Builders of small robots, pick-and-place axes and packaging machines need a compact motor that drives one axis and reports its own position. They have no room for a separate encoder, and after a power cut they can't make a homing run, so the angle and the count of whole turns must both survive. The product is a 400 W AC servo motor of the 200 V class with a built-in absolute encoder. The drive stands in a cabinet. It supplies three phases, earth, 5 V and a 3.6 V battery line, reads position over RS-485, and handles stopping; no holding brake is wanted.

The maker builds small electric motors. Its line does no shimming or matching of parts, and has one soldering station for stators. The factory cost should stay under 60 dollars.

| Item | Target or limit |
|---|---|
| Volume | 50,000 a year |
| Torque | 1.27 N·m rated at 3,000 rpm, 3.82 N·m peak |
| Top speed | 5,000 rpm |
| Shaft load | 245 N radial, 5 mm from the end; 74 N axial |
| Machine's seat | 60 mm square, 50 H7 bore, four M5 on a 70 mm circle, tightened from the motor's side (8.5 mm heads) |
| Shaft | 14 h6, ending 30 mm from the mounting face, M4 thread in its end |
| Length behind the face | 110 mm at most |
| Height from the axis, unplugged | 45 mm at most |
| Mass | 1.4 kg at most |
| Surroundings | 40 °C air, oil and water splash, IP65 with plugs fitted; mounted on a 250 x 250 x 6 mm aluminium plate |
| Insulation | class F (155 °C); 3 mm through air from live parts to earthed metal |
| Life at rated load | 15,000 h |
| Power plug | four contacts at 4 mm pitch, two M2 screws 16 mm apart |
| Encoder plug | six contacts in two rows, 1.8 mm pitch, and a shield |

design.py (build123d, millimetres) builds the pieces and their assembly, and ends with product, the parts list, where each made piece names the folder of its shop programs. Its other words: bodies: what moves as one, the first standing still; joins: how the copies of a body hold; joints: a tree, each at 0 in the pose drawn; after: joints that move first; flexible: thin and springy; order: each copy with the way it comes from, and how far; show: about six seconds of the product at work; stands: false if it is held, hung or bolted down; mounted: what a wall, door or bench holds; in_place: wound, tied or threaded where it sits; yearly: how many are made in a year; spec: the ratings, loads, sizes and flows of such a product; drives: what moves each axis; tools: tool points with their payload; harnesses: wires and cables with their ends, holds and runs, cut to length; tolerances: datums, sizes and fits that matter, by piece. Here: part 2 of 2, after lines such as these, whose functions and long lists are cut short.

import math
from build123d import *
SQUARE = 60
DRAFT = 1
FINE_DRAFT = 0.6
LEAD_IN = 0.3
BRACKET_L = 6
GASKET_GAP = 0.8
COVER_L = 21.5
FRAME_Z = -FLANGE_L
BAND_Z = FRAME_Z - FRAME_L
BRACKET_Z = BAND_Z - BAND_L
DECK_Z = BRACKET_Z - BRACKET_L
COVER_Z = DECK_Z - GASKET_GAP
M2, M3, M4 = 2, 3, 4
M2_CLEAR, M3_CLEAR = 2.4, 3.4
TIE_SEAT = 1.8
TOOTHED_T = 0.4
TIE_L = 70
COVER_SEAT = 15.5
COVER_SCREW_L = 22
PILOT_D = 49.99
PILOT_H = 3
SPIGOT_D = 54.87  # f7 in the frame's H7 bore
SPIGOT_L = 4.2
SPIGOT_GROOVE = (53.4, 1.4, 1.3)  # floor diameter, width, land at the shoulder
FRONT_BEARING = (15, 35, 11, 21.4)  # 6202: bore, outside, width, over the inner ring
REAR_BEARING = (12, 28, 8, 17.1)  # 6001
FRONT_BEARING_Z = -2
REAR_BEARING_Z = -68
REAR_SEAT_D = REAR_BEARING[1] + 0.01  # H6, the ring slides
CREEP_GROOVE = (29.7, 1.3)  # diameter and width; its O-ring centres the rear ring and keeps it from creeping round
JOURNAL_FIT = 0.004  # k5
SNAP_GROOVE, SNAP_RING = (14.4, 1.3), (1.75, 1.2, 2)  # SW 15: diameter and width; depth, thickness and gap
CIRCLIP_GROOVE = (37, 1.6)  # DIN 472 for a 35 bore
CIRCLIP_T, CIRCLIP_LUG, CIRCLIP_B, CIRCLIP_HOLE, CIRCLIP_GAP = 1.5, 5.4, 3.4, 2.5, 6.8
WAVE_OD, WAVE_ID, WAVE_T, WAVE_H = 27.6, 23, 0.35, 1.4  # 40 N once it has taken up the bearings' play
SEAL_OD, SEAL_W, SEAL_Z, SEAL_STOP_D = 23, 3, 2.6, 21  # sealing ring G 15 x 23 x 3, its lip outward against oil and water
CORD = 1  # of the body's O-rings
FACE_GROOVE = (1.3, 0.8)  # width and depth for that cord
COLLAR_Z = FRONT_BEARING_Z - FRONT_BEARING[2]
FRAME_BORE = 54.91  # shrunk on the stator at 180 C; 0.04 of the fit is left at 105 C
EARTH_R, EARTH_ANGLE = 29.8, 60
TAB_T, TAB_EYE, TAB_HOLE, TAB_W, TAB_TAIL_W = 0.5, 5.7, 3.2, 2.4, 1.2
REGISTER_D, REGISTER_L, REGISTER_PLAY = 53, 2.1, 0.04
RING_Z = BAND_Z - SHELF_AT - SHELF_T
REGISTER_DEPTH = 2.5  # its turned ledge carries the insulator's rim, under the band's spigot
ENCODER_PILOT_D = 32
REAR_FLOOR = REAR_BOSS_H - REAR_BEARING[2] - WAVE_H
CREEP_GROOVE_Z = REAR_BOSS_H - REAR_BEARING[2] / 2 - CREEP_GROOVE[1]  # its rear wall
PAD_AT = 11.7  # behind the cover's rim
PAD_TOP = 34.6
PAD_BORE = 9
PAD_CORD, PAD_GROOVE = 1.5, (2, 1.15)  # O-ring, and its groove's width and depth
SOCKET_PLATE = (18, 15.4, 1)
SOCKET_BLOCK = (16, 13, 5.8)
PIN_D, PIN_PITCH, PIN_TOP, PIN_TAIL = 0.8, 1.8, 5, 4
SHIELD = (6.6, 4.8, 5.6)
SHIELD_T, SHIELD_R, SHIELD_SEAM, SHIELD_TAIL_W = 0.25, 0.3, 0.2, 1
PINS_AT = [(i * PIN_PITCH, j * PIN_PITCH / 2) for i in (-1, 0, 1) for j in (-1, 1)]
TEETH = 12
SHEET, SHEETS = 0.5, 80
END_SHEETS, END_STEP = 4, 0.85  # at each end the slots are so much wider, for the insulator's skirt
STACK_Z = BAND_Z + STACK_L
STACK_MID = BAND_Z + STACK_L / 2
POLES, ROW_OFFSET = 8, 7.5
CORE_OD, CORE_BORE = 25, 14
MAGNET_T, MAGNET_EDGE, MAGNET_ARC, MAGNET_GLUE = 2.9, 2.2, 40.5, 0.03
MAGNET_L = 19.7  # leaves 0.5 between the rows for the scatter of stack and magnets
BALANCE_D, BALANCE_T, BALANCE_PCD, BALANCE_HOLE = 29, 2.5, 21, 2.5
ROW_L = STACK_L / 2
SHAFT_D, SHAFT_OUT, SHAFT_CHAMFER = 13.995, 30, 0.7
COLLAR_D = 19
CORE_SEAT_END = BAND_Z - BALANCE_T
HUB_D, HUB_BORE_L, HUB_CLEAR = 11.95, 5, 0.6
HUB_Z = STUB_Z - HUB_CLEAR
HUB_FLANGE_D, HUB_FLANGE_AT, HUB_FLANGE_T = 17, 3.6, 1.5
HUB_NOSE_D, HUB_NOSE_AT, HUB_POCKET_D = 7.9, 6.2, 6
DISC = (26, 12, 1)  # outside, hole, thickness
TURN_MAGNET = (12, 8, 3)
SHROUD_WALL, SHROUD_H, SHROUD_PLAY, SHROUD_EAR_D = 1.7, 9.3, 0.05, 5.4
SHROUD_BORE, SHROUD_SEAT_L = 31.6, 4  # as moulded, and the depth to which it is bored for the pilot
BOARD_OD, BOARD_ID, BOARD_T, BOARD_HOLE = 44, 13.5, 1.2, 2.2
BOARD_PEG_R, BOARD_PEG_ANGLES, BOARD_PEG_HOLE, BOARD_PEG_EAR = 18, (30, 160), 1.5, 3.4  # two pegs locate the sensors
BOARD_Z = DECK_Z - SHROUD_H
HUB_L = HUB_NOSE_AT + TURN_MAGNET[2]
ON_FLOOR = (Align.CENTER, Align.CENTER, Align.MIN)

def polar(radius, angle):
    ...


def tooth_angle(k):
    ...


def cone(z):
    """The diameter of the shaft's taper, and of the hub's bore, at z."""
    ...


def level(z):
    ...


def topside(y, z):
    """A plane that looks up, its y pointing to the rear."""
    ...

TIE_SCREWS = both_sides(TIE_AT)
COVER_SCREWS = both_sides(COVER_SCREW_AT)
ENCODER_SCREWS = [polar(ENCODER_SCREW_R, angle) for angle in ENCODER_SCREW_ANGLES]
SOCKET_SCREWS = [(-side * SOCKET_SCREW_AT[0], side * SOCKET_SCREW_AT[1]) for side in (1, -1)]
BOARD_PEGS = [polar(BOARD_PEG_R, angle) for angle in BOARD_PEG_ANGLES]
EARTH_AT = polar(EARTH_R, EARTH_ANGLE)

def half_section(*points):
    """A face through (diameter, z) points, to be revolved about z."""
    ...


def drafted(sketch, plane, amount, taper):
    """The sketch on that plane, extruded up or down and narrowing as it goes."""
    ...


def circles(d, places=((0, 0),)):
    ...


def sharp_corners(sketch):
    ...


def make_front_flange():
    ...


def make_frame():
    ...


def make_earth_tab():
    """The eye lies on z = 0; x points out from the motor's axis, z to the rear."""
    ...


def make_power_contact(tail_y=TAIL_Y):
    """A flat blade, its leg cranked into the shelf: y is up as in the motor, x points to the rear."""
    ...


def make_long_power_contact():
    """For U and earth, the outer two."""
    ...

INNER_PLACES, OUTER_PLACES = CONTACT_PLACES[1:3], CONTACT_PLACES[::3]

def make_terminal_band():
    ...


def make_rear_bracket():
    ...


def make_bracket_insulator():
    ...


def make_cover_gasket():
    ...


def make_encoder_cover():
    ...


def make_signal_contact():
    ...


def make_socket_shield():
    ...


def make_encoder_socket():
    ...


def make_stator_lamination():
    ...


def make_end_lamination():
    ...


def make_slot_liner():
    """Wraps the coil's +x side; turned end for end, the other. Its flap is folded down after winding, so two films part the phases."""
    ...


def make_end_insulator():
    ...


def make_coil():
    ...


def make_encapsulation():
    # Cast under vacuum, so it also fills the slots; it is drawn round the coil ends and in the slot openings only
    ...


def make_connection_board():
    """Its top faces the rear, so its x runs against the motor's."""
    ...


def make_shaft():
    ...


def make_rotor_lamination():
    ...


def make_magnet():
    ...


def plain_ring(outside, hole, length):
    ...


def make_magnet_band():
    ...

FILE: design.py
def make_balance_ring():
    with BuildPart() as ring:
        Cylinder(BALANCE_D / 2, BALANCE_T, align=ON_FLOOR)
        Hole(CORE_BORE / 2)
        chamfer(ring.edges().group_by(Axis.Z)[-1], LEAD_IN)
        with PolarLocations(BALANCE_PCD / 2, POLES):
            Hole(BALANCE_HOLE / 2)  # for balancing putty
    return ring.part


# ---------------------------------------------------------------- encoder (z points to the rear)

def make_encoder_hub():
    seat = HUB_FLANGE_AT + HUB_FLANGE_T
    with BuildPart() as hub:
        revolve(half_section(
            (cone(HUB_Z) + 2 * LEAD_IN, 0), (HUB_D, 0), (HUB_D, HUB_FLANGE_AT), (HUB_FLANGE_D, HUB_FLANGE_AT), (HUB_FLANGE_D, seat), (HUB_D, seat),
            (HUB_D, HUB_NOSE_AT - LEAD_IN), (HUB_D - 2 * LEAD_IN, HUB_NOSE_AT), (HUB_NOSE_D, HUB_NOSE_AT), (HUB_NOSE_D, HUB_L - LEAD_IN),
            (HUB_NOSE_D - 2 * LEAD_IN, HUB_L), (HUB_POCKET_D, HUB_L), (HUB_POCKET_D, HUB_NOSE_AT), (M3_CLEAR, HUB_NOSE_AT),
            (M3_CLEAR, HUB_BORE_L), (cone(HUB_Z - HUB_BORE_L), HUB_BORE_L), (cone(HUB_Z - LEAD_IN), LEAD_IN)), Axis.Z)
    return hub.part


def make_code_disc():
    with BuildPart() as disc:
        add(plain_ring(*DISC))
        chamfer(disc.edges().filter_by(GeomType.CIRCLE), 0.15)
    return disc.part


def make_turn_magnet():
    with BuildPart() as magnet:
        add(plain_ring(*TURN_MAGNET))
        fillet(magnet.edges().filter_by(GeomType.CIRCLE), 0.2)
    return magnet.part


def housing_moulding():
    lean = 2 * SHROUD_H * math.tan(math.radians(FINE_DRAFT))
    ears = [(-x, y) for x, y in ENCODER_SCREWS]
    with BuildPart() as housing:
        with BuildSketch() as foot:
            Circle(ENCODER_PILOT_D / 2 + SHROUD_WALL)
            with Locations(*ears):
                Circle(SHROUD_EAR_D / 2)
            with Locations(*BOARD_PEGS):
                Circle(BOARD_PEG_EAR / 2)
            fillet(sharp_corners(foot.sketch), 1)
        extrude(amount=SHROUD_H, taper=DRAFT)
        extrude(level(SHROUD_H) * circles(BOARD_PEG_HOLE - SHROUD_PLAY, BOARD_PEGS), BOARD_T + LEAD_IN)
        chamfer(housing.edges().group_by(Axis.Z)[-1], LEAD_IN)
        revolve(half_section((0, 0), (SHROUD_BORE, 0), (SHROUD_BORE + lean, SHROUD_H), (0, SHROUD_H)), Axis.Z, mode=Mode.SUBTRACT)
        add(drafted(circles(M2_CLEAR, ears), level(SHROUD_H), -SHROUD_H, FINE_DRAFT), mode=Mode.SUBTRACT)
    return housing.part


def make_encoder_housing():
    seat, moulded = ENCODER_PILOT_D + SHROUD_PLAY, housing_moulding()
    with BuildPart() as housing:
        add(moulded)
        revolve(half_section((0, 0), (seat + 2 * LEAD_IN, 0), (seat, LEAD_IN), (seat, SHROUD_SEAT_L), (0, SHROUD_SEAT_L)), Axis.Z, mode=Mode.SUBTRACT)
    return housing.part


def make_encoder_board():
    with BuildPart() as board:
        add(plain_ring(BOARD_OD, BOARD_ID, BOARD_T))
        with Locations(*[(-x, y) for x, y in ENCODER_SCREWS]):
            Hole(BOARD_HOLE / 2)
        with Locations(*BOARD_PEGS):
            Hole(BOARD_PEG_HOLE / 2)
    return board.part


# ---------------------------------------------------------------- standard parts

def make_bearing_ring(bearing, outer):
    # Balls, cage and both seals are drawn as one with the outer ring
    bore, outside, width, between = bearing
    pitch, ball = (bore + outside) / 4, (outside - bore) / 8
    with BuildPart() as ring:
        add(plain_ring(outside, between + 0.1, width) if outer else plain_ring(between, bore, width))
        chamfer(ring.edges().filter_by(GeomType.CIRCLE).group_by(SortBy.RADIUS)[-1 if outer else 0], LEAD_IN)
        with Locations((0, 0, width / 2)):
            Torus(pitch, ball if outer else ball + 0.03, mode=Mode.ADD if outer else Mode.SUBTRACT)
    return ring.part


def make_circlip():
    outer = CIRCLIP_GROOVE[0] / 2
    reach, across = outer - CIRCLIP_LUG + CIRCLIP_HOLE, CIRCLIP_GAP / 2 + CIRCLIP_HOLE
    turn = math.asin(across / reach)
    with BuildPart() as ring:
        with BuildSketch() as flat:
            Circle(outer + CIRCLIP_B)
            with Locations((0, -0.2 * CIRCLIP_B)):
                Circle(outer - 0.8 * CIRCLIP_B, mode=Mode.SUBTRACT)
            with Locations(Location((0, 0, 0), (0, 0, math.degrees(turn)))):
                with Locations((-CIRCLIP_GAP / 4, -outer)):
                    Rectangle(2 * CIRCLIP_HOLE + CIRCLIP_GAP / 2, 2 * CIRCLIP_LUG)
            mirror(about=Plane.YZ)
            Circle(outer, mode=Mode.INTERSECT)
            Rectangle(CIRCLIP_GAP, 2 * outer, align=(Align.CENTER, Align.MAX), mode=Mode.SUBTRACT)
            fillet(flat.vertices(), 0.2 * CIRCLIP_B)
            with Locations(*[(side * across, -reach * math.cos(turn)) for side in (-1, 1)]):
                Circle(CIRCLIP_HOLE / 2, mode=Mode.SUBTRACT)
        extrude(amount=CIRCLIP_T)
    return ring.part


def make_wave_washer():
    def wave(radius):
        rise = (WAVE_H - WAVE_T) / 2
        return Edge.make_spline([(*polar(radius, a), rise + rise * math.cos(math.radians(3 * a))) for a in range(0, 360, 10)], periodic=True)
    with BuildPart() as washer:
        extrude(Face.make_surface_from_curves(wave(WAVE_ID / 2), wave(WAVE_OD / 2)), amount=WAVE_T, dir=(0, 0, 1))
    return washer.part


def make_shaft_seal():
    """The air side lies on z = 0."""
    bore, room = FRONT_BEARING[0], SEAL_OD - FRONT_BEARING[0]
    case = [(0.93, 0), (1, 0.1), (1, 0.9), (0.93, 1), (0.76, 1), (0.72, 0.95), (0.72, 0.28)]
    lip = [(0.3, 0.28), (0.25, 0.42), (0.3, 0.56), (0.3, 0.76), (0.36, 0.8), (0.36, 0.88), (0.3, 0.95), (0.23, 0.95), (0, 0.72), (0.2, 0.28), (0.22, 0)]
    with BuildPart() as seal:
        revolve(half_section(*[(bore + a * room, b * SEAL_W) for a, b in case], *[(bore + 2 * a * SEAL_W, b * SEAL_W) for a, b in lip]), Axis.Z)
    return seal.part


def make_o_ring(bore, cord):
    with BuildPart() as ring:
        Torus((bore + cord) / 2, cord / 2)
    return ring.part


def make_snap_ring():
    deep, thick, gap = SNAP_RING
    with BuildPart() as ring:
        add(plain_ring(SNAP_GROOVE[0] + 2 * deep, SNAP_GROOVE[0], thick))
        Box(gap, SNAP_GROOVE[0], thick, align=(Align.CENTER, Align.MIN, Align.MIN), mode=Mode.SUBTRACT)
    return ring.part


def make_cap_screw(length):
    """ISO 4762 M3."""
    with BuildPart() as screw:
        Cylinder(5.5 / 2, M3, align=ON_FLOOR)
        chamfer(screw.edges().group_by(Axis.Z)[-1], 0.25)
        with BuildSketch(level(M3)):
            RegularPolygon(2.5 / 2, 6, major_radius=False)
        extrude(amount=-1.6, mode=Mode.SUBTRACT)
        with Locations((0, 0, -length)):
            Cylinder(M3 / 2, length, align=ON_FLOOR)
        chamfer(screw.edges().group_by(Axis.Z)[0], 0.35)
    return screw.part


def make_pan_screw(d, length, head_d, head_h):
    """ISO 7045, and ISO 7049 for plastics."""
    with BuildPart() as screw:
        Cylinder(head_d / 2, head_h, align=ON_FLOOR)
        fillet(screw.edges().group_by(Axis.Z)[-1], head_h / 2)
        with BuildSketch(level(head_h)):
            Rectangle(head_d / 2, d / 5)
            Rectangle(d / 5, head_d / 2)
        extrude(amount=-0.6 * head_h, mode=Mode.SUBTRACT)
        with Locations((0, 0, -length)):
            Cylinder(d / 2, length, align=ON_FLOOR)
        chamfer(screw.edges().group_by(Axis.Z)[0], d / 8)
    return screw.part


def make_toothed_washer():
    """DIN 6798 A 3.2."""
    with BuildPart() as washer:
        add(plain_ring(6, 3.2, TOOTHED_T))
        with PolarLocations(3, 9):
            Box(1.4, 0.5, TOOTHED_T, align=ON_FLOOR, mode=Mode.SUBTRACT)
    return washer.part


# ---------------------------------------------------------------- assembly: the motor lies on its side, shaft to +x

MOTOR = Location(Plane(origin=(0, 0, SQUARE / 2), x_dir=(0, 1, 0), z_dir=(1, 0, 0)))
REARWARD = Location((0, 0, 0), (0, 180, 0))
SOCKET = MOTOR * Location(topside(PAD_TOP, COVER_Z - PAD_AT))
TOOTH_ANGLES = [tooth_angle(k) for k in range(TEETH)]
MIDDLE_SHEETS = range(END_SHEETS, SHEETS - END_SHEETS)


def at(z, xy=(0, 0), turn=0):
    return MOTOR * Location((*xy, z), (0, 0, turn))


def stack_ends(turn):
    return at(STACK_Z, turn=turn), at(BAND_Z, turn=turn) * REARWARD


ROWS = [at(STACK_MID), at(STACK_MID, turn=ROW_OFFSET) * REARWARD]  # the rotor's halves, back to back
MAGNET_PLACES = [row * Location((0, 0, ROW_L - MAGNET_GLUE - MAGNET_L), (0, 0, 360 / POLES * k)) for row in ROWS for k in range(POLES)]

if __name__ == "__main__":
    stator_lamination, end_lamination, rotor_lamination = make_stator_lamination(), make_end_lamination(), make_rotor_lamination()
    liner, insulator, coil, toothed_washer = make_slot_liner(), make_end_insulator(), make_coil(), make_toothed_washer()
    magnet, balance_ring = make_magnet(), make_balance_ring()
    power_contact, long_power_contact, signal_contact = make_power_contact(), make_long_power_contact(), make_signal_contact()
    body_ring, tie_screw = make_o_ring(REGISTER_D, CORD), make_cap_screw(TIE_L)
    cover_screw = make_pan_screw(M3, COVER_SCREW_L, 5.6, 2.4)
    encoder_screw = make_pan_screw(M2, 14, 4, 1.6)
    socket_screw = make_pan_screw(2.2, 6.5, 4.2, 1.8)
    assembly = Compound(children=[
        at(0) * make_front_flange(),  # Front flange-1
        at(FRAME_Z) * make_frame(),  # Frame-1
        at(BAND_Z) * make_terminal_band(),  # Terminal band-1
        at(BRACKET_Z) * make_rear_bracket(),  # Rear bracket-1
        at(BRACKET_Z - REGISTER_DEPTH) * make_bracket_insulator(),  # Bracket insulator-1
        at(DECK_Z - GASKET_GAP / 2) * make_cover_gasket(),  # Cover gasket-1
        at(COVER_Z) * make_encoder_cover(),  # Encoder cover-1
        *[at(BRACKET_Z - TIE_SEAT - TOOTHED_T, xy) * REARWARD * tie_screw for xy in TIE_SCREWS],  # Tie screw
        *[at(COVER_Z - COVER_SEAT, xy) * REARWARD * cover_screw for xy in COVER_SCREWS],  # Cover screw
        at(FRAME_Z - SPIGOT_GROOVE[2] - SPIGOT_GROOVE[1] / 2) * body_ring,  # Body seal-1
        at(BRACKET_Z - FACE_GROOVE[1] / 2) * body_ring,  # Body seal-2
        *[at(BAND_Z + SHEET * n, turn=turn) * stator_lamination for turn in TOOTH_ANGLES for n in MIDDLE_SHEETS],  # Stator lamination
        *[at(BAND_Z + SHEET * n, turn=turn) * end_lamination for turn in TOOTH_ANGLES for n in range(SHEETS) if n not in MIDDLE_SHEETS],  # End lamination
        *[at(STACK_MID, turn=turn) * side * liner for turn in TOOTH_ANGLES for side in (Location(), REARWARD)],  # Slot liner
        *[end * insulator for turn in TOOTH_ANGLES for end in stack_ends(turn)],  # End insulator
        *[at(STACK_MID, turn=turn) * coil for turn in TOOTH_ANGLES],  # Coil
        at(STACK_MID) * make_encapsulation(),  # Encapsulation-1
        *[at(BAND_Z) * place * power_contact for place in INNER_PLACES],  # Power contact
        *[at(BAND_Z) * place * long_power_contact for place in OUTER_PLACES],  # Long power contact
        at(RING_Z) * REARWARD * make_connection_board(),  # Connection board-1
        at(BAND_Z, EARTH_AT) * REARWARD * toothed_washer,  # Toothed washer-1
        *[at(BRACKET_Z - TIE_SEAT, xy) * REARWARD * toothed_washer for xy in TIE_SCREWS],  # Toothed washer
        at(BAND_Z - TOOTHED_T, turn=EARTH_ANGLE + 180) * REARWARD * make_earth_tab(),  # Earth tab-1
        at(BAND_Z - TOOTHED_T - TAB_T, EARTH_AT) * REARWARD * make_pan_screw(M3, 6, 5.6, 2.4),  # Earth screw-1
        at(0) * make_shaft(),  # Shaft-1
        *[row * Location((0, 0, SHEET * n)) * rotor_lamination for row in ROWS for n in range(SHEETS // 2)],  # Rotor lamination
        *[place * magnet for place in MAGNET_PLACES],  # Rotor magnet
        at(BAND_Z) * make_magnet_band(),  # Magnet band-1
        *[place * balance_ring for place in (at(STACK_Z), at(CORE_SEAT_END, turn=ROW_OFFSET))],  # Balance ring
        at(COLLAR_Z) * make_bearing_ring(FRONT_BEARING, False),  # Front bearing inner-1
        at(COLLAR_Z) * make_bearing_ring(FRONT_BEARING, True),  # Front bearing outer-1
        at(REAR_BEARING_Z) * REARWARD * make_bearing_ring(REAR_BEARING, False),  # Rear bearing inner-1
        at(REAR_BEARING_Z) * REARWARD * make_bearing_ring(REAR_BEARING, True),  # Rear bearing outer-1
        at(COLLAR_Z - CIRCLIP_GROOVE[1]) * make_circlip(),  # Circlip-1
        at(FRONT_BEARING_Z) * make_snap_ring(),  # Snap ring-1
        at(BRACKET_Z + REAR_FLOOR) * make_wave_washer(),  # Wave washer-1
        at(BRACKET_Z + CREEP_GROOVE_Z + CREEP_GROOVE[1] / 2) * make_o_ring(REAR_BEARING[1], CORD),  # Bearing O-ring-1
        at(SEAL_Z - SEAL_W) * make_shaft_seal(),  # Shaft seal-1
        at(HUB_Z) * REARWARD * make_encoder_hub(),  # Encoder hub-1
        at(HUB_Z - HUB_FLANGE_AT - HUB_FLANGE_T) * REARWARD * make_code_disc(),  # Code disc-1
        at(HUB_Z - HUB_NOSE_AT) * REARWARD * make_turn_magnet(),  # Turn magnet-1
        at(HUB_Z - HUB_NOSE_AT) * REARWARD * make_cap_screw(8),  # Hub screw-1
        at(DECK_Z) * REARWARD * make_encoder_housing(),  # Encoder housing-1
        at(BOARD_Z) * REARWARD * make_encoder_board(),  # Encoder board-1
        *[at(BOARD_Z - BOARD_T, xy) * REARWARD * encoder_screw for xy in ENCODER_SCREWS],  # Encoder screw
        SOCKET * make_encoder_socket(),  # Encoder socket-1
        SOCKET * make_socket_shield(),  # Socket shield-1
        *[SOCKET * Location(xy) * signal_contact for xy in PINS_AT],  # Signal contact
        SOCKET * Location((0, 0, -PAD_GROOVE[1] / 2)) * make_o_ring(PAD_BORE, PAD_CORD),  # Socket seal-1
        *[SOCKET * Location((*xy, SOCKET_PLATE[2])) * socket_screw for xy in SOCKET_SCREWS],  # Socket screw
    ])


# ---------------------------------------------------------------- product

FRONT, REAR, UP, DOWN = [1, 0, 0], [-1, 0, 0], [0, 0, 1], [0, 0, -1]
BLACK_PAINT, BLACK_PLASTIC = "#222423 paint", "#212322 plastic"
JOURNAL_LIMITS, SHAFT_LIMITS = (0.001, 0.009), (-0.011, 0)  # k5, h6
PILOT_LIMITS, SPIGOT_LIMITS, REAR_SEAT_LIMITS = (-0.025, 0), (-0.06, -0.03), (0, 0.013)  # h7, f7, H6


def spot(x, y, z):
    return list(at(z, (x, y)).position)


def way(angle):
    return [0, *polar(1, angle)]


def copies(piece, count, skip=0):
    return [f"{piece}-{skip + n + 1}" for n in range(count)]


def put(names, side, travel):
    return {"put": [names] if isinstance(names, str) else names, "from": side, "travel": travel}


def made(folder, material, finish, **more):
    return {"folder": folder, "material": material, "finish": finish, **more}


def motor_bearing(number, sizes):
    """Clearance C3 leaves play on the k5 journals; the seals don't rub, and they and the grease bear the warm shaft."""
    bore, outside, width, _ = sizes
    return {"bought": f"deep groove ball bearing {number} 2RZ C3 sealed, {bore} x {outside} x {width}, ACM seals, high-temperature polyurea grease",
            "material": "steel", "finish": "steel"}


def fit(drawn, z, nominal, limits):
    """The round face of that diameter at z, held to ISO limits on its nominal size."""
    return {"at": [drawn / 2, 0, z], "size": [round(nominal + limit - drawn, 3) for limit in limits]}


def stacked(sheets, side=FRONT):
    """Done in the stamping die, which presses each blank on the one before; a stack leaves it in one piece."""
    return [{"put": sheets[:1]}, *[put(sheet, side, 2) for sheet in sheets[1:]]]


SEGMENTS = [[*copies("End lamination", END_SHEETS, 2 * k * END_SHEETS), *copies("Stator lamination", len(MIDDLE_SHEETS), k * len(MIDDLE_SHEETS)),
             *copies("End lamination", END_SHEETS, (2 * k + 1) * END_SHEETS)] for k in range(TEETH)]
CORES = [copies("Rotor lamination", SHEETS // 2, k * SHEETS // 2) for k in range(2)]
CONTACTS = [*copies("Power contact", 2), *copies("Long power contact", 2)]
SIGNALS = [("+5V", "red", 0.15), ("GND", "black", 0.15), ("SD_P", "blue", 0.06), ("SD_N", "violet", 0.06), ("VBAT", "orange", 0.01), ("GND", "brown", 0.01), ("SHIELD", "grey", 0.01)]
SOCKET_TAILS = [list((SOCKET * Location((*xy, -PIN_TAIL))).position) for xy in [*PINS_AT, ((SHIELD[0] - SHIELD_T) / 2, 0)]]


def segment_steps(k):
    one, other = 2 * k + 1, 2 * k + 2
    return [
        *stacked(SEGMENTS[k]),
        put(f"End insulator-{one}", FRONT, 5), put(f"End insulator-{other}", REAR, 5),
        put(f"Slot liner-{one}", way(tooth_angle(k)), 8), put(f"Slot liner-{other}", way(tooth_angle(k) + 180), 8),
        {"put": [f"Coil-{k + 1}"], "in_place": "wound"}]


product = {
    "name": "60 mm AC servo motor, 400 W, with built-in absolute encoder",
    "yearly": 50000,
    "pieces": {
        "Front flange": made("front_flange", "aluminium A380", BLACK_PAINT),
        "Frame": made("frame", "aluminium 6063-T6", BLACK_PAINT),
        "Terminal band": made("terminal_band", "bakelite", "#2c2d30 plastic"),
        "Rear bracket": made("rear_bracket", "aluminium A380", BLACK_PAINT),
        "Bracket insulator": made("bracket_insulator", "PPSU", "white plastic"),  # insulating film, good for 180 C
        "Cover gasket": made("cover_gasket", "rubber FKM", "black rubber"),  # 60 Shore A
        "Encoder cover": made("encoder_cover", "PBT-GF30 V0", BLACK_PLASTIC),
        "Stator lamination": made("stator_lamination", "electrical steel M400-50A", "steel"),
        "End lamination": made("end_lamination", "electrical steel M400-50A", "steel"),
        "Slot liner": made("slot_liner", "PPSU", "white plastic"),  # insulating film, good for 180 C
        "End insulator": made("end_insulator", "PPS-GF40", "#e6dfc8 plastic"),
        "Coil": made("coil", "copper", "copper", flexible=True),  # enamelled 0.5 wire, limp only until it is wound and potted
        "Power contact": made("power_contact", "brass C260", "tin"),
        "Long power contact": made("long_power_contact", "brass C260", "tin"),
        "Earth tab": made("earth_tab", "brass C260", "tin"),
        "Connection board": made("connection_board", "FR4", "green plastic"),
        "Shaft": made("shaft", "steel C45", "bright steel"),
        "Rotor lamination": made("rotor_lamination", "electrical steel M400-50A", "steel"),
        "Balance ring": made("balance_ring", "brass C360", "brass"),
        "Encoder hub": made("encoder_hub", "stainless steel 303", "stainless steel"),
        "Encoder housing": made("encoder_housing", "PPS-GF40", "black plastic"),
        "Encoder board": made("encoder_board", "FR4", "green plastic"),
        "Encoder socket": made("encoder_socket", "PBT-GF30 V0", "#161618 plastic"),
        "Socket shield": made("socket_shield", "brass C260", "tin"),
        "Signal contact": made("signal_contact", "brass C260", "gold"),
        "Encapsulation": {"bought": "epoxy potting resin, class F", "material": "epoxy resin", "finish": "clear", "grams": 12},
        "Rotor magnet": {"bought": f"arc magnet NdFeB N48SH {MAGNET_L} x 10.2 x {MAGNET_T}, nickel plated", "material": "neodymium magnet", "finish": "nickel", "grams": 3.9},
        "Magnet band": {"bought": "glass fibre banding tape, epoxy impregnated", "material": "glass fibre", "finish": "clear", "grams": 1.2},
        "Code disc": {"bought": "reflective glass code disc 26 x 12 x 1, absolute track", "material": "glass", "finish": "chrome", "grams": 1},
        "Turn magnet": {"bought": "ring magnet 12 x 8 x 3, magnetised across, neodymium N35SH", "material": "neodymium magnet", "finish": "nickel", "grams": 1.4},
        "Front bearing inner": motor_bearing(6202, FRONT_BEARING),
        "Front bearing outer": motor_bearing(6202, FRONT_BEARING),
        "Rear bearing inner": motor_bearing(6001, REAR_BEARING),
        "Rear bearing outer": motor_bearing(6001, REAR_BEARING),
        "Circlip": {"bought": "bore circlip DIN 472 35 x 1.5, groove 37 x 1.6", "material": "spring steel", "finish": "blackened spring steel", "grams": 3.3, "flexible": True},
        "Snap ring": {"bought": "shaft circlip without lugs, snap ring SW 15 x 1.2, groove 14.4 x 1.3", "material": "spring steel", "finish": "blackened spring steel", "grams": 0.8, "flexible": True},
        "Wave washer": {"bought": "wave spring washer for bearing 6001, 27.6 x 23 x 0.35, 2.7 mm free, 40 N", "material": "spring steel", "finish": "bright steel", "grams": 0.5, "flexible": True},
        "Shaft seal": {"bought": "rotary shaft seal 15 x 23 x 3, type G, springless, fkm", "material": "rubber", "finish": "black rubber", "grams": 2.5},
        "Body seal": {"bought": f"ORING {REGISTER_D}x{CORD}", "material": "rubber FKM"},
        "Socket seal": {"bought": f"ORING {PAD_BORE}x{PAD_CORD}", "material": "rubber FKM"},
        "Bearing O-ring": {"bought": f"ORING {REAR_BEARING[1]}x{CORD}", "material": "rubber FKM"},
        # Earth and tie screws carry the earth bond: bare threads, locked by toothed washers. The other machine screws come coated with thread lock.
        # N m: tie 1, earth and hub 0.6, cover 0.25, encoder 0.12. The tie screws stretch 0.07, seven times what the band gives, so they stay tight as it settles.
        "Tie screw": {"bought": f"ISO4762 M3x{TIE_L}", "finish": "blackened steel"},
        "Cover screw": {"bought": f"ISO7045 M3x{COVER_SCREW_L}", "finish": "blackened steel"},
        "Socket screw": {"bought": "TAPPING 2.2x6.5", "finish": "blackened steel"},
        "Encoder screw": {"bought": "ISO7045 M2x14"},
        "Hub screw": {"bought": "ISO4762 M3x8"},
        "Earth screw": {"bought": "ISO7045 M3x6"},
        "Toothed washer": {"bought": "toothed lock washer DIN 6798 A 3.2", "material": "spring steel", "finish": "zinc steel", "grams": 0.05},
    },
    "bodies": {
        "stator": ["Front flange-1"],
        "rotor": ["Shaft-1", *CORES[0], *CORES[1], *copies("Rotor magnet", 2 * POLES), "Magnet band-1", *copies("Balance ring", 2),
                  "Front bearing inner-1", "Snap ring-1", "Rear bearing inner-1", "Encoder hub-1", "Code disc-1", "Turn magnet-1", "Hub screw-1"],
    },

    "joins": [
        *[[a, b, "glue"] for stack in SEGMENTS + CORES for a, b in zip(stack, stack[1:])],  # self-bonding varnish, baked
        *[[f"Slot liner-{n + 1}", SEGMENTS[n // 2][SHEETS // 2], "glue"] for n in range(2 * TEETH)],  # held by the coil, then by the resin in the slot
        *[[name, "Encapsulation-1", "glue"] for name in ["Frame-1", *[s[-1] for s in SEGMENTS], *copies("Coil", TEETH), *copies("End insulator", 2 * TEETH)]],
        ["Terminal band-1", "Frame-1", "glue"],  # seals the joint; the tie screws carry the load
        *[["Terminal band-1", name, "overmould"] for name in CONTACTS],
        # The joints are trimmed to LEAD_TRIM and gauged, then sealed with class F insulating varnish
        *[[name, "Connection board-1", "solder"] for name in [*copies("Coil", TEETH), *CONTACTS, "Earth tab-1"]],
        ["Bracket insulator-1", "Rear bracket-1", "glue"],  # epoxy under its rim; the band's spigot then shuts it in
        *[[name, "Shaft-1", "press"] for name in [*CORES[0], *CORES[1], *copies("Balance ring", 2), "Front bearing inner-1", "Rear bearing inner-1"]],
        *[[f"Rotor magnet-{n + 1}", f"Balance ring-{n // POLES + 1}", "glue"] for n in range(2 * POLES)],
        *[["Magnet band-1", name, "glue"] for name in copies("Rotor magnet", 2 * POLES)],
        ["Front bearing outer-1", "Front flange-1", "glue"],  # retaining compound against creep; shoulder and circlip take the thrust
        ["Shaft seal-1", "Front flange-1", "press"],
        ["Code disc-1", "Encoder hub-1", "glue"],  # on a master taper, its track is pushed true within 0.005 before the glue is cured
        ["Turn magnet-1", "Encoder hub-1", "glue"],
        *[["Encoder socket-1", name, "overmould"] for name in ["Socket shield-1", *copies("Signal contact", len(PINS_AT))]],
    ],
    "joints": [{"name": "shaft", "type": "hinge", "on": "stator", "moves": "rotor", "at": spot(0, 0, 0), "axis": FRONT}],
    # 212 turns a phase give 0.48 N m/A hot: rated torque at 2.8 A, peak at 8.5 A, and 157 V of back EMF at 5,000 rpm.
    # On a 250 x 250 x 6 aluminium plate in 40 C air the winding settles near 140 C (class F).
    "drives": [{"joint": "shaft", "by": ["Coil-1", "Rotor magnet-1"], "rated": 1.27, "peak": 3.82, "speed": 30000, "brake": False}],
    "tools": [{"on": "Shaft-1", "at": spot(0, 0, SHAFT_OUT), "payload_kg": 25}],
    # Supplies, all from the drive in its cabinet, which has the fuses, limits the current and takes off the torque for a stop:
    #   U, V, W  200 V, 2.8 A, 8.5 A peak: power socket > contacts > connection board > four coils in series a phase > star
    #   earth    power socket > connection board > Earth tab > Earth screw in the frame, which grips the core;
    #            on to the flange by the bare joint faces, and to the rear bracket by the tie screws and their toothed washers
    #   +5V      0.15 A: encoder socket > Encoder harness > encoder board (two optical sensors, RS-485, 3.3 V for processor and thermistor)
    #   VBAT     3.6 V, about 15 uA: the same way, to the sleeping processor and the turn counter only; the processor measures it
    "harnesses": [
        {"name": "Encoder harness", "after": "Encoder screw-1",
         "ends": {"board": {"board": "Encoder board-1", "ref": "J1"},
                  "socket": {"on": "Encoder socket-1", "by": "solder", "at": spot(0, PAD_TOP - PIN_TAIL, COVER_Z - PAD_AT), "out": DOWN, "after": "Encoder socket-1",
                             "pins": {str(n + 1): tail for n, tail in enumerate(SOCKET_TAILS)}}},
         "runs": [{"via": ["board", 75, spot(-16, -8, BOARD_Z - 7), spot(-17, 10, BOARD_Z - 7), "socket"], "cover": "twisted"}],
         "wires": [[net, f"board.{n + 1}", f"socket.{n + 1}", f"AWG30 PTFE {colour}", amps] for n, (net, colour, amps) in enumerate(SIGNALS)]},
    ],
    "order": [
        *[{"group": f"segment {k + 1}", "steps": segment_steps(k)} for k in range(TEETH)],
        {"group": "band", "steps": [
            {"put": CONTACTS}, put("Terminal band-1", UP, 15),  # moulded round them
            put("Connection board-1", REAR, 10)]},
        {"group": "stator", "steps": [
            {"put": ["@segment 1"]},
            *[put(f"@segment {k + 1}", FRONT, 60) for k in range(1, TEETH)],
            put("Frame-1", REAR, 70),  # hot, along the fixture's key, down to its shoulder
            {"put": ["Encapsulation-1"], "in_place": "poured"},
            put("Toothed washer-1", REAR, 15), put("Earth tab-1", REAR, 15), put("Earth screw-1", REAR, 20),
            put("@band", REAR, 15)]},
        *[{"group": f"core {k + 1}", "steps": stacked(CORES[k], side)} for k, side in enumerate((FRONT, REAR))],
        {"group": "rotor", "steps": [
            {"put": ["Shaft-1"]},
            put("Balance ring-1", REAR, 70), put("@core 1", REAR, 70), put("@core 2", REAR, 50), put("Balance ring-2", REAR, 30),
            *[put(f"Rotor magnet-{n + 1}", list(place.x_axis.direction), 8) for n, place in enumerate(MAGNET_PLACES)],
            {"put": ["Magnet band-1"], "in_place": "wound"},
            put(["Rear bearing inner-1", "Rear bearing outer-1"], REAR, 20)]},
        {"group": "code wheel", "steps": [{"put": ["Encoder hub-1"]}, put("Code disc-1", REAR, 10), put("Turn magnet-1", REAR, 10)]},
        {"group": "socket", "steps": [{"put": ["Socket shield-1", *copies("Signal contact", len(PINS_AT))]}, put("Encoder socket-1", DOWN, 15)]},  # moulded round them
        {"group": "cover", "steps": [{"put": ["Encoder cover-1"]}, put("Socket seal-1", UP, 5), put("@socket", UP, 15), put(copies("Socket screw", 2), UP, 15)]},
        {"group": "bracket", "steps": [{"put": ["Rear bracket-1"]}, put("Bracket insulator-1", FRONT, 10), put("Wave washer-1", FRONT, 15), put("Bearing O-ring-1", FRONT, 10)]},
        {"put": ["Front flange-1"]},
        put(["Front bearing inner-1", "Front bearing outer-1"], REAR, 20),
        put("Circlip-1", REAR, 10),
        put("Body seal-1", REAR, 10),
        put("@rotor", REAR, 55),
        put("Snap ring-1", FRONT, 40),
        put("@stator", REAR, 80),
        put("Body seal-2", REAR, 15),
        put("@bracket", REAR, 20),
        put(copies("Toothed washer", 4, 1), REAR, 10),
        put(copies("Tie screw", 4), REAR, 80),
        put("@code wheel", REAR, 15),
        put("Hub screw-1", REAR, 15),
        put("Encoder housing-1", REAR, 15),
        put("Encoder board-1", REAR, 10),
        put(copies("Encoder screw", 3), REAR, 20),  # then a run against a master encoder stores the commutation zero and an error table
        put("Cover gasket-1", REAR, 20),
        put("@cover", REAR, 30),
        put(copies("Cover screw", 4), REAR, 30),
        put("Shaft seal-1", FRONT, 40),  # greased and back first, so its lip trails up the ramp
    ],
    "show": [
        {"move": {"shaft": 90}, "seconds": 0.8},
        {"move": {"shaft": -90}, "seconds": 1},
        {"move": {"shaft": 1080}, "seconds": 2.5, "steady": True},
        {"move": {"shaft": 0}, "seconds": 1.7},
    ],
    "tolerances": {
        "Shaft": {"datums": [[(FRONT_BEARING[0] + JOURNAL_FIT) / 2, 0, COLLAR_Z / 2], [COLLAR_D / 2 - LEAD_IN, 0, COLLAR_Z]], "features": [
            fit(SHAFT_D, SHAFT_OUT / 2, round(SHAFT_D), SHAFT_LIMITS),
            *[fit(bore + JOURNAL_FIT, z - width / 2, bore, JOURNAL_LIMITS)
              for (bore, _, width, _), z in ((FRONT_BEARING, FRONT_BEARING_Z), (REAR_BEARING, REAR_BEARING_Z))]]},
        "Front flange": {"features": [
            fit(PILOT_D, PILOT_H / 2, round(PILOT_D), PILOT_LIMITS),
            *[fit(SPIGOT_D, FRAME_Z - back, FRAME_BORE, SPIGOT_LIMITS) for back in (2 * LEAD_IN, SPIGOT_L - 2 * LEAD_IN)]]},
        "Rear bracket": {"features": [fit(REAR_SEAT_D, z, REAR_BEARING[1], REAR_SEAT_LIMITS) for z in (0, -BRACKET_L)]},
    },
    "stands": False,
    "mounted": ["Front flange-1"],
    "spec": {
        "size": [SHAFT_OUT - COVER_Z + COVER_L, SQUARE, SQUARE / 2 + PAD_TOP + SOCKET_BLOCK[2]],
        "grams": 1200,
        "volts": 200, "watts": 400, "ip": 65,  # with both plugs fitted
        "mates": [["Front flange-1", "PCD 70"], ["Shaft-1", "M4"]],
        "loads": [{"on": "Shaft-1", "newtons": 245, "way": DOWN, "at": spot(0, 0, SHAFT_OUT - 5)},
                  {"on": "Shaft-1", "newtons": 74, "way": REAR, "at": spot(0, 0, SHAFT_OUT)},
                  {"joint": "shaft", "newton_metres": 3.82}],
    },
}
